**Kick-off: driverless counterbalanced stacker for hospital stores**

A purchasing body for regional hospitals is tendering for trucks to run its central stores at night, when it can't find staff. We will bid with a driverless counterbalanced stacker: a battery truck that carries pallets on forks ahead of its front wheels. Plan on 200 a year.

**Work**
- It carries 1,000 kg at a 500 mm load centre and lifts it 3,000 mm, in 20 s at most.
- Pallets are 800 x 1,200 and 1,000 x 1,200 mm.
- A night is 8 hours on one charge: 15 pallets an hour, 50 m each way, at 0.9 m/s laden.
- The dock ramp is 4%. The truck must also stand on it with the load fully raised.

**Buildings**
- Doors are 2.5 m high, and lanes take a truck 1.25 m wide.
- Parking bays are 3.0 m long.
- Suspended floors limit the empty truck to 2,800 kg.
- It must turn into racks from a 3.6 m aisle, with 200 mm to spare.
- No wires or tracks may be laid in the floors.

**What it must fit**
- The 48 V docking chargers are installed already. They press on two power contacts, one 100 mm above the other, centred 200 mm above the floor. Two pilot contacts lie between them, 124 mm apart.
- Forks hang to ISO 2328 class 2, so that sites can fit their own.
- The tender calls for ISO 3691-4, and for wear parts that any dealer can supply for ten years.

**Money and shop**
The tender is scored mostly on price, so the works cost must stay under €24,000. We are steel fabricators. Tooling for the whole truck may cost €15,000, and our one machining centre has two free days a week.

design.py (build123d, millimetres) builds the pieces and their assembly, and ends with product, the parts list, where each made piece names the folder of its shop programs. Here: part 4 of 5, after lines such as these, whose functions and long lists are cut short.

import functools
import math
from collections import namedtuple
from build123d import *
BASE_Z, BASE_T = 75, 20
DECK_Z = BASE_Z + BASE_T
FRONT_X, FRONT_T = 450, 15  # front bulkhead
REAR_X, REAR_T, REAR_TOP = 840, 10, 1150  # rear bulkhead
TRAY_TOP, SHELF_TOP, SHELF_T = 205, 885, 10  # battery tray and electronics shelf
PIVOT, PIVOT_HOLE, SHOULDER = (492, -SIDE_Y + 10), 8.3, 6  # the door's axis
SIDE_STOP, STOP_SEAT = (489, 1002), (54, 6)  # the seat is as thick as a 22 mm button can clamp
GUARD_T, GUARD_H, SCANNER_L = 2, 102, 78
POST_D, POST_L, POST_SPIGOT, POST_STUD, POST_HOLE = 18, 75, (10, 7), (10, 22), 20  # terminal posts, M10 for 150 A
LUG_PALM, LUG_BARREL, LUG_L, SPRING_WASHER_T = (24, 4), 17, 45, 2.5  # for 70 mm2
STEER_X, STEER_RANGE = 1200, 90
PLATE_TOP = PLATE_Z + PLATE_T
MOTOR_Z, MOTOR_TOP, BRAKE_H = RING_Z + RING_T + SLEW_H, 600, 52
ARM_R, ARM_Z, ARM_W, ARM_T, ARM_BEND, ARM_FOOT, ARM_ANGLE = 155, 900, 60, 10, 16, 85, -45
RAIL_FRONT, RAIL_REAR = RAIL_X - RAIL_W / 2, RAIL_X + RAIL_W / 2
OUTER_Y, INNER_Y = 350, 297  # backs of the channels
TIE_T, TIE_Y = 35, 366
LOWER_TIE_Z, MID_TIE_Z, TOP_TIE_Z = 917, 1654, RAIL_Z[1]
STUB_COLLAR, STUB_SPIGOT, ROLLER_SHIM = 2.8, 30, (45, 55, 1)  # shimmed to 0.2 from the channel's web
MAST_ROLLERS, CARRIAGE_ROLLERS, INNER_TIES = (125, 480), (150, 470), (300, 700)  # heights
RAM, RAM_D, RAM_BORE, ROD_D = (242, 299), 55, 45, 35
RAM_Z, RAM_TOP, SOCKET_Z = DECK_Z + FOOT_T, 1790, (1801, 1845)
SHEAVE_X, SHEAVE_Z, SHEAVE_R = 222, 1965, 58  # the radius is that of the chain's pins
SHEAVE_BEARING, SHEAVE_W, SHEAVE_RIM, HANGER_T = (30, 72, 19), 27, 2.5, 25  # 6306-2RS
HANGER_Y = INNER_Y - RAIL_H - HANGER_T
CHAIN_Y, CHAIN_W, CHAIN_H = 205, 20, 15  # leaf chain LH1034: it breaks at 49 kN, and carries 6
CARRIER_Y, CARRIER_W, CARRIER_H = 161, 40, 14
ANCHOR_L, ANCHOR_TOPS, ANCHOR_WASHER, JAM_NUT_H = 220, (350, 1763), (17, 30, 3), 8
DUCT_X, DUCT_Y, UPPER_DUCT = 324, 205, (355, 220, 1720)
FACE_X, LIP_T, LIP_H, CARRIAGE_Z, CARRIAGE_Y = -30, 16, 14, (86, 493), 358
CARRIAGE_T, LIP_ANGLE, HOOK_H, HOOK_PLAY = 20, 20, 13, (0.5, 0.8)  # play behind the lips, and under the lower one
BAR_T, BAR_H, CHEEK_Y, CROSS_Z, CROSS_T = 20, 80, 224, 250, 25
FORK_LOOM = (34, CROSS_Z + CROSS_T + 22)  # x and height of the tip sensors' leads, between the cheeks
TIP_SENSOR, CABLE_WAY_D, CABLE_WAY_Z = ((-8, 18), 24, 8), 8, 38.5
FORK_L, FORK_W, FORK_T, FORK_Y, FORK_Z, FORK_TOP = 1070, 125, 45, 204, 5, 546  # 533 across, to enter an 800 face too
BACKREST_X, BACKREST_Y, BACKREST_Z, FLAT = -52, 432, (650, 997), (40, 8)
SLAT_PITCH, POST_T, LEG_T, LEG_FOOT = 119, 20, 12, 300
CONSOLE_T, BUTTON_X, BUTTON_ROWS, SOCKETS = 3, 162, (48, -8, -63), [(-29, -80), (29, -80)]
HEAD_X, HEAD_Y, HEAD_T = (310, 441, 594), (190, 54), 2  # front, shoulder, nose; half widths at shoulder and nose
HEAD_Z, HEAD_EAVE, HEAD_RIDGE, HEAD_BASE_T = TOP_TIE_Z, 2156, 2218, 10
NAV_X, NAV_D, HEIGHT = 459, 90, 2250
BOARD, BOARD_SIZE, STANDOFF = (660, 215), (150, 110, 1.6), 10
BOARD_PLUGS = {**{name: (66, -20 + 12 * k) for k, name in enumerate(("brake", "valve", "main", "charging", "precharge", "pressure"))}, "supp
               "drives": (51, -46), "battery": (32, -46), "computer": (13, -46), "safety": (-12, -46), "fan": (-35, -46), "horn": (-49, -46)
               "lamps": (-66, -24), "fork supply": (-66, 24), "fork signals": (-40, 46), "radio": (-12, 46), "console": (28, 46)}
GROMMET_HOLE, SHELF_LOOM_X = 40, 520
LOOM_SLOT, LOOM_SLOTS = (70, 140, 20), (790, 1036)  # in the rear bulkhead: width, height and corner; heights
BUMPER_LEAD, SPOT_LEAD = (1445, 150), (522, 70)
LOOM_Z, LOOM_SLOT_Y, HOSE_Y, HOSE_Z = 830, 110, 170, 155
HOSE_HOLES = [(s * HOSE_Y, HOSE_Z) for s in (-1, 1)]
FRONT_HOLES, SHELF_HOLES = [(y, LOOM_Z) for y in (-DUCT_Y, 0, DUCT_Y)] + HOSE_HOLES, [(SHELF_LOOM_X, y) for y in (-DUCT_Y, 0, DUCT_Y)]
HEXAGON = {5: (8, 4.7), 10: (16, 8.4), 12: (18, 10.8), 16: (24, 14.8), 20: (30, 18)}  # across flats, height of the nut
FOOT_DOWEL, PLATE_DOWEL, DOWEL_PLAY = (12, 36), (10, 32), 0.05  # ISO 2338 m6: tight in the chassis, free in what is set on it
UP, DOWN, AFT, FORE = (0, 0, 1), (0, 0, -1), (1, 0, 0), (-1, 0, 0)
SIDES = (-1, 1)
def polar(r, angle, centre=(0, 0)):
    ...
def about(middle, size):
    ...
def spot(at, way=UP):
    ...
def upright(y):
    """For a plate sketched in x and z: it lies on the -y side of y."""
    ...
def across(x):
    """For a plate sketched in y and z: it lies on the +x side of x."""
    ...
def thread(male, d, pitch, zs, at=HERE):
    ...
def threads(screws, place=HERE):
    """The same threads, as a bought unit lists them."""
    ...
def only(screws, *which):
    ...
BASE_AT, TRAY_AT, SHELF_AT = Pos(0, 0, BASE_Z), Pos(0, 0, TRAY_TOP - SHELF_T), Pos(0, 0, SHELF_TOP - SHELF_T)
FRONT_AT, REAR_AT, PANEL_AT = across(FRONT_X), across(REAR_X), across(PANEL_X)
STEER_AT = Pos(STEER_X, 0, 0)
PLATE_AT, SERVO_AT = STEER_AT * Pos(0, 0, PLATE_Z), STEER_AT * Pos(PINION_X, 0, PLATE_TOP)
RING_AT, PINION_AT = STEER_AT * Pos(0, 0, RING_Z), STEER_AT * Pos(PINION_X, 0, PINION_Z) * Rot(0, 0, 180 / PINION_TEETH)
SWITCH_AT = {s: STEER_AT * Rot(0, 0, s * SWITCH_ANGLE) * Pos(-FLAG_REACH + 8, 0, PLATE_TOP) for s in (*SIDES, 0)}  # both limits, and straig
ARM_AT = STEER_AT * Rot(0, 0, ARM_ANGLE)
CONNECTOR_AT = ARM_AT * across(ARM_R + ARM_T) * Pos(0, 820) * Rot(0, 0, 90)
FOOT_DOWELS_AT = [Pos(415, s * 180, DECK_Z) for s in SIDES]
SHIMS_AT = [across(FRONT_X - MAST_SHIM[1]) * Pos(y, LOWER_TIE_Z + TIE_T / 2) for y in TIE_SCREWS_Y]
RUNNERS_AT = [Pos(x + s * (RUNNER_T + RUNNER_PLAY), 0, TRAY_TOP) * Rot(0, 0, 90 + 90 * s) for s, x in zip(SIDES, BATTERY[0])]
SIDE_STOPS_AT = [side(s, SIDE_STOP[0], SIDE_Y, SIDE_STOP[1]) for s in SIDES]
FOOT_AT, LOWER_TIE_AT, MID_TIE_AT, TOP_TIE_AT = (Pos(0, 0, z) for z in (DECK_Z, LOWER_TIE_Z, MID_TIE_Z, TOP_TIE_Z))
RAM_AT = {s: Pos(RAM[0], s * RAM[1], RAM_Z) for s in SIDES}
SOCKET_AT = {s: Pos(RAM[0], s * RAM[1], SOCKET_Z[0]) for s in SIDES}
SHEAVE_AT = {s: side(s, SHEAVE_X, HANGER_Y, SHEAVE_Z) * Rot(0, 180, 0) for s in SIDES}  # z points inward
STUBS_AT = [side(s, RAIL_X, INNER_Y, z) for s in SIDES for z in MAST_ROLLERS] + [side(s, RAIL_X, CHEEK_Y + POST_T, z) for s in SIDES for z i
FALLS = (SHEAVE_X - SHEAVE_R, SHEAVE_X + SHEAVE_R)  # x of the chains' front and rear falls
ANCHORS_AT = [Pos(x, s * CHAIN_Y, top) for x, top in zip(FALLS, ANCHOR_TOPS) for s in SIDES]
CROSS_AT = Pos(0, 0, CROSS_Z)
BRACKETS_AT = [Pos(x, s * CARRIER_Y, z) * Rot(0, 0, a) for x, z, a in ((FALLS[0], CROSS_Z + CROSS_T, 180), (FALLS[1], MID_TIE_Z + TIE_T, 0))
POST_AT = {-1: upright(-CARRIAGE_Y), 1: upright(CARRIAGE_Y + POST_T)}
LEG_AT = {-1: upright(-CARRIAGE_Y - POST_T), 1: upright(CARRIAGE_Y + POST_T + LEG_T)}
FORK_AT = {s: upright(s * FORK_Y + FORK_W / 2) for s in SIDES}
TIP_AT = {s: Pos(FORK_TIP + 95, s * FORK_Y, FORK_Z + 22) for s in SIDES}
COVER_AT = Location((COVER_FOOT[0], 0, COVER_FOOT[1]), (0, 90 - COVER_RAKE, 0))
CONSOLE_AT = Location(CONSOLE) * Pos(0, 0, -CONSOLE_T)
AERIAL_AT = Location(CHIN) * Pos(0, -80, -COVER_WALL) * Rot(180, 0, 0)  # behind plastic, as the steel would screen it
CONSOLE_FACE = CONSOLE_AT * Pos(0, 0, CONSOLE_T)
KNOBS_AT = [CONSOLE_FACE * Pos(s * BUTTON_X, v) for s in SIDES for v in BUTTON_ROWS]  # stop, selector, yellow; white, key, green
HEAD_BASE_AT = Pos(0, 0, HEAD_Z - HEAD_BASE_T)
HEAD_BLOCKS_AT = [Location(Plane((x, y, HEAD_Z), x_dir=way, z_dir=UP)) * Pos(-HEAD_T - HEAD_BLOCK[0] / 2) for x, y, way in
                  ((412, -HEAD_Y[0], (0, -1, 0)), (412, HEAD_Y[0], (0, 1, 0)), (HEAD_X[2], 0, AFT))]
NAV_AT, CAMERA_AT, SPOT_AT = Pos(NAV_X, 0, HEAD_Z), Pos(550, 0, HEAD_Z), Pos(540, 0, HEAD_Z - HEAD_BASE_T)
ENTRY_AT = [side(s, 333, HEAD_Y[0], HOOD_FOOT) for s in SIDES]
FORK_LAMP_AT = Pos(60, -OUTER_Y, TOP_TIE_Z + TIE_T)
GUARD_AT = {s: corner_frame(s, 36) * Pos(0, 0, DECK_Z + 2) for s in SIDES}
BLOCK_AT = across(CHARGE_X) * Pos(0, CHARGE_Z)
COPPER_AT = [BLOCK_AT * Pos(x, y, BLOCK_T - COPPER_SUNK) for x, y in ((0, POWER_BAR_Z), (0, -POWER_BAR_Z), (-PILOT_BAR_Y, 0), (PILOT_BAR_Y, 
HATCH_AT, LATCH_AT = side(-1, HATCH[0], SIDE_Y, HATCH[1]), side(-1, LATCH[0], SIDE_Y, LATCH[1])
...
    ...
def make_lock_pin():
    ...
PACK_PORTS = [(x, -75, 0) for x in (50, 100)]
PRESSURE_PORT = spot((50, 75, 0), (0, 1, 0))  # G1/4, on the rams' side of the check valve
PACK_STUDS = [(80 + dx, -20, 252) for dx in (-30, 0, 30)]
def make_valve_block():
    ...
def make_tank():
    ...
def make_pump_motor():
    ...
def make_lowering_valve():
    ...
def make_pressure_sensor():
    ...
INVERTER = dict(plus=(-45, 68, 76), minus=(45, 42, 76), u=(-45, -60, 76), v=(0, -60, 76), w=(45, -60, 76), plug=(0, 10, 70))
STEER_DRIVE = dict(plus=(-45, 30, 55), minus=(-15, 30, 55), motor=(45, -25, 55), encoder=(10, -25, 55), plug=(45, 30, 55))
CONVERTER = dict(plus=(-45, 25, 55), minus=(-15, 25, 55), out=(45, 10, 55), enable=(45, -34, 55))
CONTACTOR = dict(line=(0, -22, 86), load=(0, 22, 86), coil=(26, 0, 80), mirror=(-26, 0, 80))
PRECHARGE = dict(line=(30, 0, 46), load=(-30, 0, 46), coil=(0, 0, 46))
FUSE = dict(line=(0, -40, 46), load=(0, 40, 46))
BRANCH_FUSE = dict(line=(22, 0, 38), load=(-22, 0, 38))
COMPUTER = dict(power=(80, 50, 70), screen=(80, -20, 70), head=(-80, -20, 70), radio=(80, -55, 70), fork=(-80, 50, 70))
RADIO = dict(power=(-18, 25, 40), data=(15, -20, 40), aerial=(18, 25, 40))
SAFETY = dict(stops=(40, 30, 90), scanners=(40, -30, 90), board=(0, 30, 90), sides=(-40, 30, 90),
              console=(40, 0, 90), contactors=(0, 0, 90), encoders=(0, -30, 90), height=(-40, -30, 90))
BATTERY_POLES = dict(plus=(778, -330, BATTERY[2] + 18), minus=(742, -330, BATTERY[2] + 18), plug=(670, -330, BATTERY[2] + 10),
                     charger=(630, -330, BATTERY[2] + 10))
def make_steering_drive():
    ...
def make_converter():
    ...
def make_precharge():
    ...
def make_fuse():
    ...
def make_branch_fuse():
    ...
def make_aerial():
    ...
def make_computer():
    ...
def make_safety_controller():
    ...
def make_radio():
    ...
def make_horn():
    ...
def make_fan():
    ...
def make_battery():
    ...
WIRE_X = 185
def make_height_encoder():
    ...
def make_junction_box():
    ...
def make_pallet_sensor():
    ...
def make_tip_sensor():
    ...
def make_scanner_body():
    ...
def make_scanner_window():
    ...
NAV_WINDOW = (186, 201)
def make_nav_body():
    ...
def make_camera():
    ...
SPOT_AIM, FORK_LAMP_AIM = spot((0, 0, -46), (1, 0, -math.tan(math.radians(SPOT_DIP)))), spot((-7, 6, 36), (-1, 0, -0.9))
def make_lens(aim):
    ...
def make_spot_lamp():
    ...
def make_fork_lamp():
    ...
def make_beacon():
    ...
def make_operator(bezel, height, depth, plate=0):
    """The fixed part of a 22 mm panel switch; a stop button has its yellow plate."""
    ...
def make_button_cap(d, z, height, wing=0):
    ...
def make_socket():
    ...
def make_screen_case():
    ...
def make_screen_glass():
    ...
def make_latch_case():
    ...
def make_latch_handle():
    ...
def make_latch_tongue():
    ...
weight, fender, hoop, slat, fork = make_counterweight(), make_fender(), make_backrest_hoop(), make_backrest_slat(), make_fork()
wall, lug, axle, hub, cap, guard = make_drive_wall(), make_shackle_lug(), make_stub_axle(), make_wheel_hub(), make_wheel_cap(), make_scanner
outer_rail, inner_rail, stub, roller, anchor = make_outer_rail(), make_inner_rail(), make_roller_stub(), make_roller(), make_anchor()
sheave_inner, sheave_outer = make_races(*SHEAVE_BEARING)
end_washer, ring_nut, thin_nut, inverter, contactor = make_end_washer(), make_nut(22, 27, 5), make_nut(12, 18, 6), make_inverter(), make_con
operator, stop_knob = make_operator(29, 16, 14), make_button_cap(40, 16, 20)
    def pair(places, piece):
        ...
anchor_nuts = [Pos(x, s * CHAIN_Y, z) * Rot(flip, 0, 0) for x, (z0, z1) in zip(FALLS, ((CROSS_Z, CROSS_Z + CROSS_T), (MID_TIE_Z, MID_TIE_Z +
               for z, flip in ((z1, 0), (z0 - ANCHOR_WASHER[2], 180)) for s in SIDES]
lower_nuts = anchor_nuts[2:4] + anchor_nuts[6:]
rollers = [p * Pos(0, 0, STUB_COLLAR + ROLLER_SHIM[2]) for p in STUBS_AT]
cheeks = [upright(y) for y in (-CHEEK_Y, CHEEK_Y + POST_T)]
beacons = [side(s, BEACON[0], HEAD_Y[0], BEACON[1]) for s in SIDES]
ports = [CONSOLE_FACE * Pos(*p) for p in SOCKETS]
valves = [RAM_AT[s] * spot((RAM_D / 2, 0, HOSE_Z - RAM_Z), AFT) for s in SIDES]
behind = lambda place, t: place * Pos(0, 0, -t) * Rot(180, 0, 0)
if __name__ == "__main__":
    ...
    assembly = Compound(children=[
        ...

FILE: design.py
        *pair([Pos(UPPER_DUCT[0], s * UPPER_DUCT[1], UPPER_DUCT[2]) for s in SIDES], make_upper_duct()),  # Upper duct
        *pair([p * Pos(0, 0, -FOOT_DOWEL[1] / 2) for p in FOOT_DOWELS_AT], make_dowel(*FOOT_DOWEL)),  # Mast foot dowel
        *fitted(FOOT_SCREWS),  # Mast foot screw
        *pair(SHIMS_AT, make_mast_shim()),  # Mast shim
        *fitted(TIE_SCREWS),  # Mast tie screw
        *pair(RAM_AT, make_ram_barrel()),  # Ram barrel
        *pair(RAM_AT, make_ram_rod()),  # Ram rod
        *pair(valves, make_burst_valve()),  # Burst valve
        *fitted(SADDLE_SCREWS),  # Saddle screw

        *pair([rail_at(s, INNER_Y) for s in SIDES], inner_rail),  # Inner rail
        TOP_TIE_AT * make_inner_header(),  # Inner header-1
        *pair([across(RAIL_REAR) * Pos(0, z) for z in INNER_TIES], make_inner_tie()),  # Inner tie
        *pair([upright(y) for y in (-HANGER_Y, HANGER_Y + HANGER_T)], make_sheave_hanger()),  # Sheave hanger
        *pair(SHEAVE_AT, make_sheave_pin()),  # Sheave pin
        *pair([Pos(RAM[0], s * RAM[1], SOCKET_Z[1]) for s in SIDES], make_push_tube()),  # Push tube
        *pair(SOCKET_AT, make_ram_socket()),  # Ram socket
        *fitted(ROD_SCREWS),  # Rod screw
        *pair(STUBS_AT, stub),  # Roller stub
        *pair(STUBS_AT, make_ring(ROLLER_SHIM[0] + 0.2, *ROLLER_SHIM[1:], STUB_COLLAR)),  # Roller shim
        *pair(rollers, make_roller_inner_ring()),  # Roller inner ring
        *pair(rollers, roller),  # Roller
        *pair(SHEAVE_AT, make_sheave()),  # Sheave
        *pair([SHEAVE_AT[s] * Pos(0, 0, BEARING_Z) for s in SIDES], sheave_inner),  # Sheave bearing inner
        *pair([SHEAVE_AT[s] * Pos(0, 0, BEARING_Z) for s in SIDES], sheave_outer),  # Sheave bearing outer
        *pair(SHEAVE_AT, make_guide_sleeve()),  # Guide sleeve
        *pair(SHEAVE_AT, make_guide_wheel()),  # Guide wheel
        *fitted(SHEAVE_SCREWS),  # Sheave screw
        *fitted(STOP_SCREWS),  # Carriage stop
        *pair(ANCHORS_AT, anchor),  # Chain anchor
        *pair(anchor_nuts, make_nut(16)),  # Anchor nut
        *pair([p * Pos(0, 0, -ANCHOR_WASHER[2]) for p in lower_nuts], make_ring(*ANCHOR_WASHER)),  # Anchor washer
        *pair([p * Pos(0, 0, HEXAGON[16][1]) for p in lower_nuts], make_nut(16, height=JAM_NUT_H)),  # Anchor jam nut
        *pair(BRACKETS_AT, make_carrier_bracket()),  # Carrier bracket
        *fitted(CARRIER_SCREWS),  # Carrier screw
        HEIGHT_AT * make_height_encoder(),  # Height encoder-1
        *fitted(HEIGHT_SCREWS),  # Height encoder screw

        CARRIAGE_AT * make_carriage_plate(),  # Carriage plate-1
        across(FACE_X + CARRIAGE_T) * Pos(0, BAR_ZS[1]) * make_upper_bar(),  # Upper bar-1
        LOWER_BAR_AT * make_lower_bar(),  # Lower bar-1
        *pair(POST_AT, make_carriage_post()),  # Carriage post
        *pair(cheeks, make_cheek()),  # Cheek
        CROSS_AT * make_chain_bar(),  # Chain bar-1
        *pair(FORK_AT, fork),  # Fork
        *pair(LOCK_AT, make_lock_pin()),  # Fork lock
        *pair(TIP_AT, make_tip_sensor()),  # Tip sensor
        *fitted(TIP_SCREWS),  # Tip sensor screw
        *pair(TIP_AT, make_tip_shoe()),  # Tip shoe
        *fitted(SHOE_SCREWS),  # Tip shoe screw
        PALLET_STOP_AT * make_pallet_stop(),  # Pallet stop-1
        *fitted(PALLET_STOP_SCREWS),  # Pallet stop screw
        *pair([Pos(BACKREST_X) * Rot(0, 0, 90 - 90 * s) * across(0) for s in SIDES], hoop),  # Backrest hoop
        *pair([Pos(BACKREST_X, (k - 2.5) * SLAT_PITCH, BACKREST_Z[0] + FLAT[1]) for k in range(6)], slat),  # Backrest slat
        *pair(LEG_AT, make_backrest_leg()),  # Backrest leg
        *fitted(LEG_SCREWS),  # Backrest screw
        JUNCTION_AT * make_junction_box(),  # Junction box-1
        *fitted(JUNCTION_SCREWS),  # Junction screw
        PALLET_AT * make_pallet_sensor(),  # Pallet sensor-1
        *fitted(PALLET_SCREWS),  # Pallet sensor screw

        HEAD_BASE_AT * make_head_base(),  # Head base-1

        *fitted(HEAD_BASE_SCREWS),  # Head base screw
        *pair(HEAD_BLOCKS_AT, make_head_block()),  # Head block
        *fitted(BLOCK_FOOT_SCREWS),  # Head block screw
        make_hood_wall(),  # Hood wall-1
        make_hood_roof(),  # Hood roof-1
        across(HEAD_X[0]) * make_hood_front(),  # Hood front-1
        *fitted(HOOD_SCREWS),  # Hood screw
        NAV_AT * make_nav_body(),  # Navigation scanner-1
        NAV_AT * make_ring(20, NAV_D - 10, NAV_WINDOW[1] - NAV_WINDOW[0], NAV_WINDOW[0]),  # Navigation window-1
        *fitted(NAV_SCREWS),  # Navigation screw
        CAMERA_AT * make_camera(),  # Camera-1
        *fitted(CAMERA_SCREWS),  # Camera screw
        *pair(beacons, make_beacon()),  # Amber lamp
        *pair([behind(p, HEAD_T) for p in beacons], thin_nut),  # Lamp nut
        SPOT_AT * make_spot_lamp(),  # Blue lamp-1
        SPOT_AT * make_lens(SPOT_AIM),  # Blue lens-1
        *fitted(SPOT_SCREWS),  # Blue lamp screw
        FORK_LAMP_AT * make_fork_lamp(),  # Fork lamp-1
        FORK_LAMP_AT * make_lens(FORK_LAMP_AIM),  # Fork lens-1
        *fitted(FORK_LAMP_SCREWS),  # Fork lamp screw

        *pair(GUARD_AT, guard),  # Scanner guard
        *pair(GUARD_AT, make_scanner_body()),  # Safety scanner
        *pair(GUARD_AT, make_scanner_window()),  # Scanner window
        *pair([GUARD_AT[s] * spot((SCANNER_L - 2, 0, 24), AFT) for s in SIDES], make_button_cap(20, 0, 2.5)),  # Scanner lamp
        *fitted(SCANNER_SCREWS),  # Scanner screw
        BLOCK_AT * make_charge_block(),  # Charge block-1
        *pair(COPPER_AT[:2], make_power_bar()),  # Power bar
        *pair(COPPER_AT[2:], make_pilot_bar()),  # Pilot bar
        *fitted(COPPER_SCREWS),  # Contact screw
        *pair(POSTS_AT, make_terminal_post()),  # Terminal post
        *pair(CABLE_LUGS_AT, make_cable_lug()),  # Cable lug
        *pair(CABLE_LUGS_AT, make_ring(10.5, 23, SPRING_WASHER_T, LUG_PALM[1])),  # Lug washer
        *pair([p * Pos(0, 0, LUG_PALM[1] + SPRING_WASHER_T) for p in CABLE_LUGS_AT], make_nut(10)),  # Lug nut
        *pair(BLOCK_WASHERS, make_ring(6.4, 12, BLOCK_WASHER_T)),  # Charge block washer
        *fitted(BLOCK_SCREWS),  # Charge block screw

        PACK_AT * make_valve_block(),  # Valve block-1
        PACK_AT * make_tank(),  # Oil tank-1
        PACK_AT * make_pump_motor(),  # Pump motor-1
        PACK_AT * make_lowering_valve(),  # Lowering valve-1
        PACK_AT * PRESSURE_PORT * make_pressure_sensor(),  # Pressure sensor-1
        *fitted(PACK_SCREWS),  # Power pack screw
        PANEL_AT * make_power_panel(),  # Power panel-1
        *fitted(PANEL_SCREWS),  # Panel screw
        *pair(INVERTER_AT, inverter),  # Inverter
        *fitted(INVERTER_SCREWS),  # Inverter screw
        STEER_DRIVE_AT * make_steering_drive(),  # Steering drive-1
        CONVERTER_AT * make_converter(),  # Converter-1
        *pair(CONTACTOR_AT, contactor),  # Contactor
        FUSE_AT * make_fuse(),  # Main fuse-1
        *pair(BRANCH_AT, make_branch_fuse()),  # Branch fuse
        *fitted(MODULE_SCREWS),  # Module screw
        PRECHARGE_AT * make_precharge(),  # Precharge unit-1
        *fitted(PRECHARGE_SCREWS),  # Precharge screw
        COMPUTER_AT * make_computer(),  # Computer-1
        SAFETY_AT * make_safety_controller(),  # Safety controller-1
        RADIO_AT * make_radio(),  # Radio-1
        HORN_AT * make_horn(),  # Horn-1
        *fitted(SHELF_SCREWS),  # Shelf screw
        *pair(STANDOFFS.spots, make_standoff()),  # Standoff
        BOARD_AT * make_control_board(),  # Control board-1
        *fitted(BOARD_SCREWS),  # Board screw
        FAN_AT * make_fan(),  # Fan-1
        *fitted(FAN_SCREWS),  # Fan screw
        *pair([FRONT_AT * Pos(*p) for p in FRONT_HOLES], make_grommet(FRONT_T)),  # Front grommet
        *pair([SHELF_AT * Pos(*p) for p in SHELF_HOLES] + [REAR_AT * Pos(*p) for p in HOSE_HOLES] + [ARM_AT * Pos(0, 0, ARM_Z)], make_grommet(SHELF_T)),  # Grommet
        *pair([REAR_AT * Pos(LOOM_SLOT_Y, z) for z in LOOM_SLOTS], make_edge_trim(LOOM_SLOT, REAR_T, 3)),  # Slot trim
        *pair([p * Pos(0, 0, -HEAD_T) for p in ENTRY_AT], make_hood_trim()),  # Hood trim
        *pair(RUNNERS_AT, make_battery_runner()),  # Battery runner
        *fitted(RUNNER_SCREWS),  # Runner screw
        BATTERY_AT * make_battery(),  # Battery-1
        *fitted(BATTERY_SCREWS),  # Battery screw

        *pair(SIDE_STOPS_AT, make_operator(34, 16, 14, 60)),  # Side stop
        *pair(SIDE_STOPS_AT, stop_knob),  # Side stop knob
        *pair([behind(p, STOP_SEAT[1]) for p in SIDE_STOPS_AT] + [behind(p, CONSOLE_T) for p in KNOBS_AT], ring_nut),  # Switch nut
        HATCH_AT * make_hatch(),  # Hatch-1
        *fitted(HATCH_SCREWS),  # Hatch screw
        make_door(),  # Door-1
        *fitted(PIVOT_SCREWS),  # Door pivot
        LATCH_AT * make_latch_case(),  # Latch case-1
        LATCH_AT * make_latch_handle(),  # Latch handle-1
        LATCH_AT * make_latch_tongue(),  # Latch tongue-1
        *fitted(TONGUE_SCREWS),  # Tongue screw-1
        *fitted(LATCH_SCREWS),  # Latch screw
        make_top_cover(),  # Top cover-1
        *fitted(ROOF_SCREWS),  # Top cover screw
        COVER_AT * make_rear_cover(),  # Rear cover-1
        *pair(COVER_SCREWS.spots, make_cover_bush()),  # Cover bush
        *fitted(COVER_SCREWS),  # Rear cover screw
        AERIAL_AT * make_aerial(),  # Aerial-1
        CONSOLE_AT * make_console_plate(),  # Console plate-1
        *fitted(CONSOLE_SCREWS),  # Console screw
        *pair([behind(p, CONSOLE_SCREWS.grip) for p in CONSOLE_SCREWS.spots], make_lock_nut(5)),  # Console nut
        CONSOLE_FACE * make_screen_case(),  # Screen-1
        CONSOLE_FACE * make_screen_glass(),  # Screen glass-1
        *fitted(SCREEN_SCREWS),  # Screen screw
        KNOBS_AT[0] * operator,  # Console stop-1
        KNOBS_AT[0] * stop_knob,  # Console stop knob-1
        KNOBS_AT[1] * operator,  # Mode switch-1
        KNOBS_AT[1] * make_button_cap(26, 16, 10),  # Mode knob-1
        KNOBS_AT[2] * operator,  # Reset button-1
        KNOBS_AT[2] * make_button_cap(26, 16, 4),  # Reset cap-1
        KNOBS_AT[3] * make_operator(40, 4, 14),  # Status lamp-1
        KNOBS_AT[4] * operator,  # Key switch-1
        KNOBS_AT[4] * make_button_cap(22, 16, 4, 22),  # Key-1
        KNOBS_AT[5] * operator,  # Start button-1
        KNOBS_AT[5] * make_button_cap(26, 16, 4),  # Start cap-1
        *pair(ports, make_socket()),  # Service socket
        *pair([behind(p, CONSOLE_T) for p in ports], thin_nut),  # Socket nut
    ])


    # ------------------------------------------------------------ cables, chains and hoses

    # 48 V, isolated from the frame: battery, 300 Ah, 320 A plug, 300 A fuse. The drives take 190 A from it at their ratings, and 340 A for seconds
    #   if all peak together. Through the main contactor (350 A, 70 mm2) it feeds
    #   the traction inverter   motor 3 kW, 3 x 16 mm2, 190 A peak; one channel of its encoder goes to the inverter's plug
    #   the pump inverter       motor 4 kW, 3 x 16 mm2, 190 A peak
    #   the steering drive      40 A fuse; servo 750 W, 4 mm2, 60 A peak; its absolute encoder and the two limit switches go to the drive.
    #   The precharge unit, behind the converter's fuse, fills the drives' capacitors through 22 ohms; the main contactor closes when they report 90%.
    #   The pilot bars carry the battery's own charger CAN. The charging contactor (70 mm2, 150 A) joins the plus bar to the battery only while
    #   a charger answers on it and the truck stands: a wire or a wet film across the bars leaves them dead.
    # 24 V: converter, 12.5 A, behind a 40 A fuse and switched on by the key; 8.5 A at most is drawn. The control board shares it out, with CAN, by fuses:
    #   4 A   computer, with screen, radio link, navigation scanner and camera
    #   5 A   safety controller, with scanners and height encoder, and its two relay outputs
    #   2 A   drives' logic, battery's logic, fan, radio, key, start button and pilot lamp; 5 V, 0.5 A, for the board's controller and CAN transceiver
    #   2 A   horn (0.4 A), amber lamps (0.2 A) and spot lamps (0.5 A)
    #   2 A   tip, pallet and pressure sensors. The board reads the lift's pressure once a pallet is off the floor, and the computer bars the lift
    #         above the order's limit: 861 kg, or 1,000 kg for a depth of 1,000 or less.
    # Safe 24 V, 3 A fuse: brake (1.25 A) and lowering valve (0.8 A). Any trip drops it, with the drives' safe-torque-off inputs. The brake's coil
    #   empties into a 24 V suppressor, so it closes in 50 ms.
    # Armed 24 V, 2 A fuse: main and charging contactors (0.5 A each) and precharge relay (0.1 A). Only a stop button drops it.
    # The safety controller reads, on two channels, the three stop buttons, two scanners and bumper; the reset button and mode switch; the contactors'
    #   mirror contacts; and the traction, steering and height encoders, with the straight-ahead switch as their check. It switches the scanners' fields
    #   by speed and steering angle, down to a docking field, and trips above 0.3 m/s forks first or with the forks over 500 (ISO 3691-4).
    RED, DARK, PHASE, SIGNAL, SAFE = "#b3261e rubber", "black rubber", "#d9661f rubber", "#6b6e72 rubber", "#d8c020 rubber"
    HEAVY, MOTOR_LEAD, THIN, BEND = 15, 8, 5, 3.3

    def lead(d, finish, *corners):
        """Straight runs and round bends. A corner is a point on the chassis, (body, point) or (body, point, radius)."""
        corners = [c if isinstance(c, tuple) and isinstance(c[0], str) else ("chassis", c) for c in corners]
        points = [Vector(c[1]) for c in corners]
        ways = [(b - a).normalized() for a, b in zip(points, points[1:])]
        through = [(corners[0][0], points[0], ways[0])]
        for c, p, u, v in zip(corners[1:], points[1:], ways, ways[1:]):
            r, turn = c[2] if len(c) > 2 else BEND * d, math.radians(u.get_angle(v))
            inward, steps = (v - u * u.dot(v)).normalized() if turn > 0.01 else Vector(), math.ceil(turn / 0.53)
            for a in [turn * k / steps for k in range(steps + 1)] if turn > 0.01 else [0]:
                through.append((c[0], p + u * r * (math.sin(a) - math.tan(turn / 2)) + inward * r * (1 - math.cos(a)), u * math.cos(a) + inward * math.sin(a)))
        through.append((corners[-1][0], points[-1], ways[-1]))
        return {"d": d, "finish": finish, "through": [[body, [round(x, 2) for x in p], [round(x, 4) for x in w]] for body, p, w in through]}

    def point(place, *local):
        return (place * Pos(*local)).position

    def terminals(place, named_points):
        return {name: point(place, *p) for name, p in named_points.items()}

    def carried(body, *points):
        return [(body, p) for p in points]

    def rise(p, z):
        return [p, (p.X, p.Y, z)]

    def stand_off(p, x):
        return [p, (x, p.Y, p.Z)]

    def arch(a, b, z, finish=SIGNAL):
        """Between two plugs on the shelf."""
        return lead(THIN, finish, *rise(a, z), *rise(b, z)[::-1])

    def link(d, finish, a, b, x):
        """Between two terminals on the power panel."""
        return lead(d, finish, *stand_off(a, x), *stand_off(b, x)[::-1])

    def aft(plug, lane, x):
        """From a plug on the shelf through the rear bulkhead's upper slot."""
        y, z = LOOM_SLOT_Y + 18 * (lane % 3 - 1), 994 + 4.5 * lane
        return [*rise(plug, z), (REAR_X - 40, y, z), (x, y, z)]

    def forward(plug, y, dy, dz, z):
        """From a plug down through the shelf and the front bulkhead."""
        return [*rise(plug, z), (SHELF_LOOM_X - dz, y + dy, z), (SHELF_LOOM_X - dz, y + dy, LOOM_Z + dz), (DUCT_X + 60, y + dy, LOOM_Z + dz)]

    def up_mast(plug, s, y, dz, z):
        """On through a duct, to the top of the middle tie."""
        return [*forward(plug, s * DUCT_Y, s * (y - DUCT_Y) / 2, dz, z), (DUCT_X, s * y, LOOM_Z + dz)]

    def to_head(plug, s, dy, dz, z):
        y, (x, top_y, foot) = DUCT_Y + 14 + dy, UPPER_DUCT
        return [*up_mast(plug, s, y, dz, z), (DUCT_X, s * y, foot - 27), (x - 7, s * y, foot - 4), (x - 7, s * y, foot + 100), (x, s * (top_y + dy), foot + 200)]

    def into_hood(s, dy, z):
        return [(UPPER_DUCT[0], s * (UPPER_DUCT[1] + dy), z), (322, s * 172, z)]

    def to_cover(k, d, finish, inward, at, depth):
        """The rear cover's leads part at one plug. Their loop is long enough to draw the cover off first."""
        pin = lambda y, z: point(CONNECTOR_AT, 8 * (k - 3.5), y, z)
        drop, loop, x, z = pin(116 - 8 * k, 15), pin(60 + 8 * k, 60), 1385 + 7 * k, 750 - 7 * k
        return [lead(d, finish, *inward, *rise(drop, inward[-1][2])[::-1], pin(22, 15)),
                lead(d, finish, pin(20, 60), *rise(loop, z), (x, loop.Y, z), (x, loop.Y, 940), point(at, 0, 0, -depth - 50), point(at, 0, 0, -depth))]

    traction, pump = (terminals(at, INVERTER) for at in INVERTER_AT)
    main, charging = (terminals(at, CONTACTOR) for at in CONTACTOR_AT)
    steer, converter, fuse, cells = terminals(STEER_DRIVE_AT, STEER_DRIVE), terminals(CONVERTER_AT, CONVERTER), terminals(FUSE_AT, FUSE), terminals(BATTERY_AT, BATTERY_POLES)
    computer, safety = terminals(COMPUTER_AT, COMPUTER), terminals(SAFETY_AT, SAFETY)
    board = terminals(BOARD_AT, {name: (*p, BOARD_SIZE[2]) for name, p in BOARD_PLUGS.items()})
    steer_fuse, converter_fuse, radio = *(terminals(at, BRANCH_FUSE) for at in BRANCH_AT), terminals(RADIO_AT, RADIO)
    precharge, lugs = terminals(PRECHARGE_AT, PRECHARGE), [point(at, LUG_L, 0, LUG_BARREL / 2 - 0.5) for at in CABLE_LUGS_AT]
    pilots = [point(at, 0, 0, COPPER_SCREWS.d) for at in only(COPPER_SCREWS, 5, 6).spots]
    LOW, HIGH = MOTOR_TOP + 45, 845  # the levels at which leads cross the counterweight, and the battery

    cables = [
        lead(HEAVY, RED, *rise(cells["plus"], HIGH), (cells["plus"].X, LOOM_SLOT_Y - 14, HIGH), (985, LOOM_SLOT_Y - 14, HIGH), *stand_off(fuse["line"], 985)[::-1]),
        lead(HEAVY, DARK, *rise(cells["minus"], HIGH), (cells["minus"].X, LOOM_SLOT_Y + 14, HIGH), (1060, LOOM_SLOT_Y + 14, HIGH), *stand_off(pump["minus"], 1060)[::-1]),
        link(HEAVY, RED, fuse["load"], main["line"], 1000), link(HEAVY, RED, main["load"], pump["plus"], 1010), link(HEAVY, RED, pump["plus"], traction["plus"], 990),
        link(HEAVY, DARK, pump["minus"], traction["minus"], 1005), link(THIN, RED, traction["plus"], steer_fuse["line"], 960), link(THIN, RED, steer_fuse["load"], steer["plus"], 935),
        link(THIN, DARK, traction["minus"], steer["minus"], 968), link(THIN, RED, fuse["load"], converter_fuse["line"], 945),
        link(THIN, RED, converter_fuse["load"], converter["plus"], 935), link(THIN, DARK, pump["minus"], converter["minus"], 968),
        link(THIN, RED, converter["plus"], precharge["line"], 945), link(THIN, RED, precharge["load"], steer["plus"], 945),
        lead(HEAVY, RED, *stand_off(charging["load"], 1005), (1005, -45, 865), *stand_off(fuse["load"], 1005)[::-1]),
        lead(HEAVY, RED, lugs[0], (lugs[0].X, -105, lugs[0].Z), (lugs[0].X, -150, 700), (1020, -170, 700), *stand_off(charging["line"], 1020)[::-1]),
        lead(HEAVY, DARK, lugs[1], (lugs[1].X, -135, lugs[1].Z), (lugs[1].X, -180, 725), (1045, -190, 725), *stand_off(pump["minus"], 1045)[::-1]),
        *(lead(THIN, SIGNAL, *rise(cells["charger"], 802 + 8 * k), (cells["charger"].X, LOOM_SLOT_Y, 802 + 8 * k), (1075 + 8 * k, LOOM_SLOT_Y, 802 + 8 * k),
               (1075 + 8 * k, 150 + 8 * k, LOW + 40), (1454, 150 + 8 * k, LOW + 40), (1454, 150 + 8 * k, 260), (1461 + 7 * k, 110, end.Z), *stand_off(end, 1461 + 7 * k)[::-1])
          for k, end in enumerate(pilots)),
        lead(THIN, SIGNAL, *aft(board["precharge"], 0, 1035), *stand_off(precharge["coil"], 1035)[::-1]),
        lead(THIN, SAFE, *aft(safety["contactors"], 1, 1025), *stand_off(main["mirror"], 1025)[::-1]), link(THIN, SAFE, main["mirror"], charging["mirror"], 962),
        lead(THIN + 1, RED, *aft(board["supply"], 2, 1025), *stand_off(converter["out"], 1025)[::-1]),
        lead(THIN, SIGNAL, *aft(board["main"], 3, 972), *stand_off(main["coil"], 972)[::-1]),
        lead(THIN, SIGNAL, *aft(board["charging"], 4, 972), *stand_off(charging["coil"], 972)[::-1]),
        lead(THIN, SIGNAL, *aft(board["valve"], 5, 1037), *rise(point(PACK_AT, 187, 45, 42), 1012)[::-1]),
        lead(THIN, SIGNAL, *aft(board["pressure"], 22, 1022), *rise(point(PACK_AT, 172, 147, 0), 1093)[::-1], point(PACK_AT, 50, 147, 0), point(PACK_AT, 50, 125, 0)),
        lead(THIN, SIGNAL, *aft(board["drives"], 6, 1030), *stand_off(pump["plug"], 1030)[::-1]),
        lead(THIN, SAFE, *aft(safety["board"], 7, 1038), *stand_off(pump["plug"], 1038)[::-1]),
        link(THIN, SIGNAL, pump["plug"], traction["plug"], 952), link(THIN, SIGNAL, traction["plug"], steer["plug"], 976),
    ]

    def hanging(k, z):
        """The drive unit's six leads are tied in the arm's grommet, and twist below it."""
        x, y = polar(9.5 * (k < 5), 252 - 72 * k, (STEER_X, 0))
        return [(x, y, z), (x, y, ARM_Z - 5), ("drive unit", (x, y, 790))]

    for k, (phase, stud, pump_stud) in enumerate(zip("uvw", MOTOR_STUDS, PACK_STUDS)):
        end, riser = point(STEER_AT, *stud) + (6, 0, 4), 1078 + 12 * k
        cables += [lead(MOTOR_LEAD, PHASE, *stand_off(traction[phase], 1090), *hanging(k, 960 + 20 * k), *carried("drive unit", *rise(end, 710)[::-1])),
                   lead(MOTOR_LEAD, PHASE, *stand_off(pump[phase], riser), (riser, pump[phase].Y, 1208), *rise(point(PACK_AT, *pump_stud), 1208)[::-1])]
    cables += [
        lead(THIN, SIGNAL, *stand_off(traction["plug"], 1110), *hanging(4, traction["plug"].Z), *carried("drive unit", (STEER_X + 12, -8, 730), (STEER_X + 12, -8, ENCODER_TOP))),
        lead(THIN, SIGNAL, *aft(board["brake"], 8, 1020), *hanging(3, 1030), *carried("drive unit", (STEER_X - 20, 48, 720), (STEER_X - 20, 48, MOTOR_TOP + BRAKE_H))),
        *(lead(d, finish, point(SERVO_AT, 0, -50, z), point(SERVO_AT, 0, -200, z), (1100, plug.Y, plug.Z), plug)
          for d, finish, z, plug in ((MOTOR_LEAD, PHASE, 182, steer["motor"]), (THIN, SIGNAL, 203, steer["encoder"]))),
        *(lead(THIN - 1, SIGNAL, point(SWITCH_AT[s], -40, 0, 4), point(SWITCH_AT[s], -62, 0, 4), point(SWITCH_AT[s], -62, 0, LOW + 20 - PLATE_TOP),
               (1030, -s * 150, LOW + 20), *stand_off(steer["plug"], 1030)[::-1]) for s in SIDES),
        # Safety controller
        lead(THIN, SAFE, *aft(safety["encoders"], 19, 1150), *hanging(5, 1080), ("drive unit", (STEER_X, 0, ENCODER_TOP))),
        lead(THIN, SAFE, *aft(safety["encoders"], 20, 1300), point(SERVO_AT, 0, 0, 2 * SERVO_H), point(SERVO_AT, 0, 0, SERVO_H)),
        lead(THIN - 1, SAFE, *aft(safety["encoders"], 21, 1095), (1095, 70, LOW), point(SWITCH_AT[0], -62, 0, LOW - PLATE_TOP), point(SWITCH_AT[0], -62, 0, 4), point(SWITCH_AT[0], -40, 0, 4)),
        lead(THIN, SAFE, *forward(safety["height"], 0, -6, 0, 1050), (DUCT_X + 60, 0, RAM_Z + 40), point(HEIGHT_AT, 40, 0, 40)),
        *(lead(THIN, SAFE, *aft(safety["scanners"], 10 + s, 1050 + 5 * s), (1050 + 5 * s, s * 150, LOW), *(point(GUARD_AT[s], *p) for p in
               ((-28, 0, LOW - DECK_Z - 2), (-28, 0, 20), (2, 0, 20)))) for s in SIDES),
        lead(THIN, SAFE, *aft(safety["scanners"], 10, 1066), (1066, 150, LOW + 10), (*BUMPER_LEAD, LOW + 10), (*BUMPER_LEAD, BASE_Z - 8), (1520, BUMPER_LEAD[1], BASE_Z - 3)),
        *(lead(THIN, SAFE, *rise(safety["sides"], SIDE_STOP[1]), point(at, 0, 0, -110), point(at, 0, 0, -32)) for at in SIDE_STOPS_AT),
        # Console
        *to_cover(0, THIN, SAFE, aft(safety["stops"], 12, 1245), KNOBS_AT[0], 32),
        *to_cover(1, THIN, SIGNAL, aft(computer["screen"], 13, 1251), CONSOLE_FACE, 34),
        *to_cover(2, THIN, SIGNAL, aft(board["console"], 14, 1257), KNOBS_AT[3], 32),
        *to_cover(3, THIN, SIGNAL, aft(computer["screen"], 15, 1263), ports[0], 22),
        *to_cover(4, THIN, SIGNAL, aft(computer["screen"], 16, 1269), ports[1], 22),
        *to_cover(5, THIN, SAFE, aft(safety["console"], 18, 1275), KNOBS_AT[2], 32),
        *to_cover(6, THIN - 2, DARK, aft(radio["aerial"], 17, 1281), AERIAL_AT * Pos(0, 0, 2) * Rot(180, 0, 0), 0),
        *to_cover(7, THIN - 1, SIGNAL, [*stand_off(converter["enable"], 1125), (1125, converter["enable"].Y, 1095)], KNOBS_AT[4], 32),
        *(lead(THIN, finish, point(a, 0, 0, -32), point(a, 0, 0, -52), point(b, 0, 0, -52), point(b, 0, 0, -32))
          for a, b, finish in ((KNOBS_AT[3], KNOBS_AT[4], SIGNAL), (KNOBS_AT[4], KNOBS_AT[5], SIGNAL), (KNOBS_AT[2], KNOBS_AT[1], SAFE))),
        # Shelf
        arch(board["computer"], computer["power"], 1010), arch(board["safety"], safety["board"], 1020, SAFE), arch(board["horn"], point(HORN_AT, 37, -27, 12), 945),
        arch(board["radio"], radio["power"], 1110), arch(computer["radio"], radio["data"], 985),
        lead(THIN - 1, SIGNAL, *rise(board["fan"], 1090), point(FAN_AT, 100, 0, 20), point(FAN_AT, 60, 0, 20)),
        lead(THIN, SIGNAL, *forward(board["battery"], 0, 10, 0, 1040)[:-1], *rise(cells["plug"], LOOM_Z)[::-1]),
        lead(1, "steel", point(HEIGHT_AT, WIRE_X - HEIGHT_AT.position.X, 0, 40), ("carriage", (WIRE_X, 0, CROSS_Z))),
        # Head: scanner and camera are plugged in before the hood goes on, and the hood's lamps have loops.
        lead(THIN, DARK, *to_head(computer["head"], 1, -2.8, 0, 1060), *into_hood(1, -2.8, 2100), (340, 0, 2100), point(NAV_AT, -66, 0, 60)),
        lead(THIN, DARK, *to_head(computer["head"], 1, 2.8, 8, 1070), *into_hood(1, 2.8, 2111), (350, 90, 2111), point(CAMERA_AT, -5, 70, 71), point(CAMERA_AT, -5, 41, 71)),
        lead(THIN, DARK, *to_head(board["lamps"], -1, -2.8, 0, 1008), *into_hood(-1, -2.8, 2106), (330, -20, 2165), (385, -20, 2165),
             point(beacons[0], 0, 0, -50), point(beacons[0], 0, 0, -14)),
        lead(THIN - 1, DARK, point(beacons[0], 0, 0, -14), point(beacons[1], 0, 0, -14)),
        lead(THIN - 1, DARK, point(beacons[1], 0, 0, -14), point(beacons[1], 0, 0, -50), (330, 110, 2150), (330, 20, 2165), (400, 70, 2150), (*SPOT_LEAD, 2150),
             (*SPOT_LEAD, HEAD_Z - 50), point(SPOT_AT, -4, 31, -44)),
        lead(THIN, DARK, *to_head(board["lamps"], -1, 2.8, 8, 1018), (UPPER_DUCT[0], -UPPER_DUCT[1] - 2.8, 2092), (300, -341, 2080), (150, -341, 2080), point(FORK_LAMP_AT, 26, 9, 14)),
    ]

    def over_wheel(y):
        return [("inner mast", (x, y, SHEAVE_Z + SHEAVE_R), SHEAVE_R - 0.05) for x in FALLS[::-1]]

    for s, plug, dz in ((-1, "fork supply", 998), (1, "fork signals", 1028)):
        (rear, front), top, low = FALLS[::-1], MID_TIE_Z + TIE_T + 24, FORK_LOOM[1]
        y, x = s * CARRIER_Y, FORK_LOOM[0]
        cables += [lead(CHAIN_H, "blackened steel", (rear, s * CHAIN_Y, ANCHOR_TOPS[1] - 7.5), *over_wheel(s * CHAIN_Y), ("carriage", (front, s * CHAIN_Y, ANCHOR_TOPS[0] - 7.5))),
                   *(lead(CARRIER_H, "#3a3b3d plastic", (rear, band, MID_TIE_Z + TIE_T + BRACKET_H), *over_wheel(band), ("carriage", (front, band, CROSS_Z + CROSS_T + BRACKET_H)))
                     for band in about(y, CARRIER_W - CARRIER_H)),
                   lead(THIN, DARK, *up_mast(board[plug], s, DUCT_Y - 14, -8, dz), (DUCT_X, s * (DUCT_Y - 14), top), (rear + 28, y, top), (rear, y, top), *over_wheel(y),
                        *carried("carriage", (front, y, low), (front - 36, y, low), (front - 28, JUNCTION_AT.position.Y + s * 32, low))),
                   # Out of the blade at the heel, and up between the cheeks to a plug on the junction box
                   lead(THIN - 1, DARK, *carried("carriage", point(TIP_AT[s], 10, 0, 0), point(TIP_AT[s], 10 + CABLE_WAY_RISE, 0, CABLE_WAY_RISE), (x, s * FORK_Y, CABLE_WAY_Z),
                        (x, s * FORK_Y, low), (x, 60 + s * 16, low), point(JUNCTION_AT, -24, s * 16, 22)))]
    cables.append(lead(THIN - 1, DARK, *carried("carriage", point(PALLET_AT, 0, 12, 28), point(PALLET_AT, 0, 120, 28), (46, 60, 250), (46, 60, low), point(JUNCTION_AT, -24, 0, 22))))
    # Two 5/16 inch compact hoses, 21 MPa, which bend to a radius of 45.
    for s, port, valve in zip(SIDES, PACK_PORTS, valves):
        start = point(PACK_AT, *port) - (0, 18, 0)
        drop = [(start.X, 142, 330), (start.X, s * HOSE_Y, 260)] if s < 0 else [(start.X, 142, 420)]
        cables.append(lead(14, DARK, start, (start.X, 142, start.Z), *drop, (start.X + 10, s * HOSE_Y, HOSE_Z), (385, s * HOSE_Y, HOSE_Z), (370, s * RAM[1], HOSE_Z), point(valve, 0, 0, 36)))

    # ------------------------------------------------------------ product

    GREY, BLACK, ORANGE = "#b5b7b9 paint", "#303133 paint", "#f66a2b"
    S235, S355, DC01 = "mild steel S235", "structural steel S355", "steel DC01"

    def made(material, finish, *names, **more):
        return {n: {"folder": n.lower().replace(" ", "_"), "material": material, "finish": finish, **more} for n in names}

    def bought(name, finish, grams, material="steel", threads=None):
        return {"bought": name, "finish": finish, "material": material, "grams": grams, **({"threads": threads} if threads else {})}

    def named(name, *numbers):
        return [f"{name}-{k}" for k in numbers]

    def every(name, count):
        return named(name, *range(1, count + 1))

    SCREWS = {"Bumper screw": BUMPER_SCREWS, "Wheel cap screw": CAP_SCREWS, "Drive plate screw": PLATE_SCREWS, "Slewing screw": SLEW_SCREWS,
              "Motor screw": MOTOR_SCREWS, "Brake screw": BRAKE_SCREWS, "Encoder screw": ENCODER_SCREWS, "Drive hub screw": HUB_SCREWS,
              "Servo screw": SERVO_SCREWS, "Pinion screw": PINION_SCREWS, "Flag screw": FLAG_SCREWS, "Switch screw": SWITCH_SCREWS,
              "Mast foot screw": FOOT_SCREWS, "Mast tie screw": TIE_SCREWS, "Saddle screw": SADDLE_SCREWS, "Rod screw": ROD_SCREWS,
              "Sheave screw": SHEAVE_SCREWS, "Carriage stop": STOP_SCREWS, "Carrier screw": CARRIER_SCREWS, "Height encoder screw": HEIGHT_SCREWS,
              "Tip sensor screw": TIP_SCREWS, "Backrest screw": LEG_SCREWS, "Junction screw": JUNCTION_SCREWS, "Pallet sensor screw": PALLET_SCREWS,
              "Head base screw": HEAD_BASE_SCREWS, "Head block screw": BLOCK_FOOT_SCREWS, "Hood screw": HOOD_SCREWS, "Navigation screw": NAV_SCREWS,
              "Camera screw": CAMERA_SCREWS, "Blue lamp screw": SPOT_SCREWS, "Fork lamp screw": FORK_LAMP_SCREWS, "Scanner screw": SCANNER_SCREWS,
              "Contact screw": COPPER_SCREWS, "Charge block screw": BLOCK_SCREWS, "Power pack screw": PACK_SCREWS, "Panel screw": PANEL_SCREWS,
              "Inverter screw": INVERTER_SCREWS, "Module screw": MODULE_SCREWS, "Shelf screw": SHELF_SCREWS, "Board screw": BOARD_SCREWS,
              "Fan screw": FAN_SCREWS, "Battery screw": BATTERY_SCREWS, "Hatch screw": HATCH_SCREWS, "Latch screw": LATCH_SCREWS,
              "Tongue screw": TONGUE_SCREWS, "Cable arm screw": ARM_SCREWS, "Console socket screw": CONNECTOR_SCREWS, "Tip shoe screw": SHOE_SCREWS,
              "Pallet stop screw": PALLET_STOP_SCREWS, "Precharge screw": PRECHARGE_SCREWS, "Runner screw": RUNNER_SCREWS,
              "Top cover screw": ROOF_SCREWS, "Rear cover screw": COVER_SCREWS, "Console screw": CONSOLE_SCREWS, "Screen screw": SCREEN_SCREWS}

    def screws(name):
        return every(name, len(SCREWS[name].spots))

    GEARBOX = "helical-bevel gearbox 30:1 for a vertical drive wheel, wheel load 16 kN on taper rollers, oil-filled"
    MOTOR = "AC traction motor 48 V 3 kW, 12 Nm at 2400 rpm, 30 Nm peak"
    DRIVE_WHEEL = "drive wheel 250 x 100, polyurethane bonded on iron, 5 holes on a 90 circle"
    BRAKE = "spring-applied holding brake size 10, 24 V 30 W, 23 Nm"
    SLEW = "sealed four-point slewing bearing 150 x 280 x 38, with centring spigot"
    SERVO = "steering servo 48 V 750 W, 2.4 Nm at 3000 rpm, with two-channel absolute encoder and planetary gearbox 40:1, splined shaft"
    RAM_NAME = "single-acting hydraulic cylinder 45/35 x 1500, 16 MPa"
    PACK_NAME = "hydraulic power pack 48 V 4 kW, 8 ml gear pump at 2750 rpm, check valve, relief valve 12 MPa, proportional lowering valve, gauge port G1/4, 9 l tank"
    NAV, SCANNER = "360 degree navigation laser scanner 24 V 12 W", "safety laser scanner 275 degrees, 24 V 4 W"
    ROLLER_NAME, CONNECTOR = "mast guide ball roller 45 x 107.7 x 31, sealed", "modular industrial connector, keyed, with locking lever"
    BLUE, WORK = "blue spot lamp LED 24 V 6 W", "work lamp LED 24 V 6 W"
    TOUCH, LATCH_NAME = "7 inch touch panel 24 V 7 W", "lockable panel latch with turn handle and detent"
    SIDE_STOP_NAME, STOP_NAME = "emergency stop button 22 mm, 2 NC, with yellow plate", "emergency stop button 22 mm, 2 NC"
    neck = lambda depth: [thread(True, 22, 1.5, (0, -depth))]

    pieces = {
        **made(S235, GREY, "Base plate", "Door side plate", "Far side plate", "Front bulkhead", "Rear bulkhead", "Battery tray", "Shelf", "Drive wall",
               "Steering stop", "Skirt", "Fender", "Stop block", "Stop seat", "Charge box", "Charge lid", "Hatch"),
        **made(S355, GREY, "Shackle lug", "Drive plate", "Wheel cap"),
        **made(S355, GREY, "Stub axle", threads=[thread(True, AXLE_THREAD, 1.5, (AXLE_RELIEF[1][1], 68))]),
        **made(DC01, GREY, "Door", "Scanner guard"),
        **made(S235, BLACK, "Counterweight", "Lower duct", "Upper duct", "Backrest hoop", "Backrest slat", "Backrest leg", "Head base"),
        **made(S355, BLACK, "Outer rail", "Mast foot", "Mast gusset", "Lower tie", "Doubler", "Middle tie", "Top tie", "Ram saddle", "Inner rail",
               "Inner header", "Inner tie", "Sheave hanger", "Sheave pin", "Push tube", "Ram socket", "Roller stub", "Carriage plate", "Upper bar",
               "Lower bar", "Carriage post", "Cheek", "Chain bar", "Pallet stop"),
        **made(DC01, BLACK, "Hood wall", "Hood roof", "Hood front"),
        **made("alloy steel 42CrMo4", "blackened steel", "Ring gear", "Pinion"),
        **made("steel C45", "blackened steel", "Sheave", "Guide sleeve", "Tip shoe"),
        **made(S235, "blackened steel", "End washer"),
        **made(S235, "zinc steel", "Steering flag", "Cable arm"),
        **made("ductile iron", GREY, "Wheel hub"),
        **made("acetal (POM)", "#343537 plastic", "Guide wheel"),
        **made("phenolic laminate", "#6f9e2c plastic", "Charge block"),
        **made("HDPE", "white plastic", "Battery runner"),
        **made("copper", "copper", "Power bar", "Pilot bar"),
        **made("brass C360", "brass", "Terminal post", threads=[thread(True, POST_STUD[0], 1.5, (POST_RELIEF[1][1], POST_END))]),
        **made("aluminium 6061-T6", "aluminium", "Head block", "Power panel"),
        **made("FR4", "green", "Control board"),
        **made("ABS", ORANGE + " plastic", "Rear cover"),
        **made(DC01, ORANGE + " paint", "Top cover"),
        **made(DC01, "#55575a paint", "Console plate"),
        **{name: {"bought": f"{s.standard} M{s.d}x{s.length}"} for name, s in SCREWS.items()},
        "Tie rod": bought("stud M20 x 550, 8.8", "zinc steel", 1350, threads=[thread(True, 20, 2.5, (30, -30)), thread(True, 20, 2.5, (-480, -520))]),
        "Tie rod washer": {"bought": "ISO7089 M20"},
        "Charge block washer": {"bought": "ISO7089 M6"},
        "Tie rod nut": {"bought": "ISO7040 M20"},
        "Shackle": bought("bow shackle 10 mm, WLL 1 t", "chrome", 170),
        "Shackle bolt": {"bought": "ISO4017 M12x50"},
        "Shackle nut": {"bought": "ISO7040 M12"},
        "Anchor nut": {"bought": "ISO4032 M16"},
        "Anchor jam nut": {"bought": "ISO4035 M16"},
        "Anchor washer": {"bought": "ISO7089 M16"},
        "Lug nut": {"bought": "ISO4032 M10"},
        "Mast foot dowel": {"bought": "ISO2338 {}x{}".format(*FOOT_DOWEL)},
        "Drive plate dowel": {"bought": "ISO2338 {}x{}".format(*PLATE_DOWEL)},
        "Console nut": {"bought": "ISO7040 M5"},
        "Lamp nut": {"bought": "ISO4035 M12"},
        "Socket nut": {"bought": "ISO4035 M12"},
        "Switch nut": bought("ring nut M22 x 1.5", "zinc steel", 9, threads=[thread(False, 22, 1.5, (0, 5))]),
        "Axle nut": bought("self-locking bearing nut KMK 8, M40 x 1.5", "zinc steel", 100, threads=[thread(False, AXLE_THREAD, 1.5, (0, AXLE_NUT_H))]),
        "Door pivot": bought("shoulder screw 8 x 6, M6", "blackened steel", 9, threads=[thread(True, 6, 1, (-SHOULDER, -PIVOT_SCREWS.length))]),
        "Standoff": bought("hexagon spacer M3 x 10, male-female", "brass", 2, "brass", [thread(True, 3, 0.5, (0, -6)), thread(False, 3, 0.5, (STANDOFF, 3))]),
        "Cover bush": bought("flanged compression limiter for M5, 6.8 long", "zinc steel", 2),
        "Front grommet": bought("cable grommet for a 40 hole in 15 plate", "black rubber", 12, "rubber EPDM"),
        "Grommet": bought("cable grommet for a 40 hole in 10 plate", "black rubber", 10, "rubber EPDM"),
        "Door buffer": bought("self-adhesive rubber buffer 50 x 12 x 3", "black rubber", 2, "rubber EPDM"),
        "Slot trim": bought("U-section edge trim for 10 plate, 390 long", "black rubber", 30, "rubber EPDM"),
        "Hood trim": bought("U-section edge trim for 2 sheet, 110 long", "black rubber", 2, "rubber EPDM"),
        "Cable lug": bought("tubular cable lug 70 mm2 for an M10 stud, with insulating boot", "tin", 35, "copper"),
        "Lug washer": bought("conical spring washer DIN 6796, 10", "zinc steel", 6),
        "Mast shim": bought("pack of slotted shims 50 x 50, 3 mm nominal", "stainless", 45),
        "Roller shim": bought("shim ring DIN 988, 45 x 55, 1 mm nominal", "steel", 6),
        "Fork": bought("forged fork ISO 2328 class 2A, 125 x 45 x 1070, bored for a tip sensor's lead", "#3b3d40 paint", 66000, threads=[
            thread(False, 20, 2.5, (0, -30), FORK_AT[-1].inverse() * LOCK_AT[-1]), *(t for s in (TIP_SCREWS, SHOE_SCREWS) for t in threads(only(s, 0, 1), FORK_AT[-1]))]),
        "Bumper": bought("pressure-sensitive safety edge on its mounting strip, 8k2, 3.7 m", "black rubber", 3200, "rubber EPDM"),
        "Load tyre": bought("press-on polyurethane tyre 210 x 70 x 126 on a steel band", "#f0a23a plastic", 2600, "polyurethane on steel"),
        "Drive hub": bought(DRIVE_WHEEL, GREY, 8400, "cast iron"),
        "Drive tyre": bought(DRIVE_WHEEL, "#f0a23a plastic", 2600, "polyurethane"),
        "Wheel bearing inner": bought("ball bearing 6208-2RS", "steel", 120),
        "Wheel bearing outer": bought("ball bearing 6208-2RS", "steel", 250),
        "Sheave bearing inner": bought("ball bearing 6306-2RS", "steel", 110),
        "Sheave bearing outer": bought("ball bearing 6306-2RS", "steel", 240),
        "Roller": bought(ROLLER_NAME, "steel", 1300),
        "Roller inner ring": bought(ROLLER_NAME, "steel", 320),
        "Slewing outer ring": bought(SLEW, "steel", 5800, threads=threads(SLEW_SCREWS, STEER_AT)),
        "Slewing inner ring": bought(SLEW, "steel", 4700),
        "Gear case": bought(GEARBOX, "#44484c paint", 18500, "cast iron", threads(MOTOR_SCREWS, STEER_AT)),
        "Wheel shaft": bought(GEARBOX, "steel", 4200, threads=threads(HUB_SCREWS, STEER_AT)),
        "Wheel shaft bearing": bought(GEARBOX, "steel", 480),
        "Wheel shaft seal": bought(GEARBOX, "black plastic", 25, "steel and NBR"),
        "Countershaft": bought(GEARBOX, "steel", 3600),
        "Countershaft bearing": bought(GEARBOX, "steel", 150),
        "Input pinion": bought(GEARBOX, "steel", 220),
        "Traction stator": bought(MOTOR, "aluminium", 17000, "aluminium", threads(BRAKE_SCREWS, STEER_AT) + threads(FLAG_SCREWS, STEER_AT)),
        "Traction rotor": bought(MOTOR, "steel", 7500),
        "Brake magnet": bought(BRAKE, "zinc steel", 3600, threads=threads(ENCODER_SCREWS, STEER_AT)),
        "Brake disc": bought(BRAKE, "steel", 300),
        "Traction encoder": bought("hollow-shaft safety encoder, two channels of 1024 lines, SIL 2", "black plastic", 120, "aluminium"),
        "Steering servo": bought(SERVO, "black paint", 5600, "aluminium"),
        "Steering shaft": bought(SERVO, "steel", 700, threads=threads(PINION_SCREWS, PINION_AT)),
        "Steering switch": bought("flat inductive proximity switch 24 V, 8 mm", "#e0b020 plastic", 30, "PBT"),
        "Ram barrel": bought(RAM_NAME, BLACK, 11500, threads=threads(only(SADDLE_SCREWS, 0, 1), RAM_AT[-1])
                             + [thread(False, 16.66, 1.337, (0, -12), spot((RAM_D / 2, 0, HOSE_Z - RAM_Z), AFT))]),
        "Ram rod": bought(RAM_NAME, "chrome", 12700),
        "Burst valve": bought("hose-burst valve G3/8", "zinc steel", 80, threads=[thread(True, 16.66, 1.337, (0, -10))]),
        "Chain anchor": bought("leaf chain anchor bolt M16 x 220 with pin", "blackened steel", 400, threads=[thread(True, 16, 2, (-40, -ANCHOR_L))]),
        "Carrier bracket": bought("end bracket of a cable carrier, 40 wide", "#3a3b3d plastic", 25, "PA6"),
        "Fork lock": bought("spring-loaded fork locking pin M20", "blackened steel", 140, threads=[thread(True, 20, 2.5, (0, -30))]),
        "Height encoder": bought("draw-wire safety encoder 3.5 m, SIL 2, 24 V", "aluminium", 900, "aluminium"),
        "Tip sensor": bought("infrared fork-tip sensor 24 V", "black plastic", 40, "PBT"),
        "Pallet sensor": bought("pallet-present photocell 24 V on its bracket", "black plastic", 70, "PBT"),
        "Junction box": bought("sensor distribution box, 4 x M8", "black plastic", 120, "PA6"),
        "Navigation scanner": bought(NAV, "#8a8c8e paint", 2200, "aluminium", threads(NAV_SCREWS, NAV_AT)),
        "Navigation window": bought(NAV, "#a01820 plastic", 60, "PC"),
        "Camera": bought("3D obstacle camera 24 V 5 W", "#08080a plastic", 450, "aluminium", threads(CAMERA_SCREWS, CAMERA_AT)),
        "Amber lamp": bought("amber LED signal lamp 24 V 2 W, M12 stud", "#d98f22 plastic", 60, "PC", [thread(True, 12, 1.75, (0, -14))]),
        "Blue lamp": bought(BLUE, BLACK, 330, "aluminium"),
        "Blue lens": bought(BLUE, "#a9a9ff plastic", 20, "PC"),
        "Fork lamp": bought(WORK, BLACK, 330, "aluminium"),
        "Fork lens": bought(WORK, "#505256 plastic", 20, "PC"),
        "Safety scanner": bought(SCANNER, "#c4c6c8 paint", 480, "aluminium", threads(only(SCANNER_SCREWS, 0, 1), GUARD_AT[-1])),
        "Scanner window": bought(SCANNER, "#45474a plastic", 120, "PC"),
        "Scanner lamp": bought(SCANNER, "#6fe8dc plastic", 2, "PC"),
        "Valve block": bought(PACK_NAME, "aluminium", 5200, "aluminium", threads(PACK_SCREWS, PACK_AT) + [thread(False, 13.16, 1.337, (0, -12), PRESSURE_PORT)]),
        "Oil tank": bought(PACK_NAME, "white plastic", 8200, "HDPE"),
        "Pump motor": bought(PACK_NAME, "black paint", 20000),
        "Lowering valve": bought(PACK_NAME, "black plastic", 450),
        "Pressure sensor": bought("pressure transmitter 0 to 16 MPa, 24 V, G1/4, M12 plug", "stainless", 90, threads=[thread(True, 13.16, 1.337, (0, -10))]),
        "Inverter": bought("AC motor inverter 48 V 200 A peak, CANopen, safe torque off", "black plastic", 1700, "aluminium"),
        "Steering drive": bought("servo drive 48 V 20 A, 60 A peak, CANopen, safe torque off", "#2a4f8f paint", 650, "aluminium"),
        "Converter": bought("isolated DC-DC converter 48 V to 24 V, 300 W, with remote on", "aluminium", 800, "aluminium"),
        "Contactor": bought("DC contactor 48 V 350 A with mirror contact, coil 24 V 12 W", "#c9b99a plastic", 800, "bakelite"),
        "Precharge unit": bought("precharge module 48 V: relay, coil 24 V, and resistor 22 ohms 50 W", "aluminium", 180, "aluminium"),
        "Console socket": bought(CONNECTOR, "#8a8c8e paint", 160, "aluminium"),
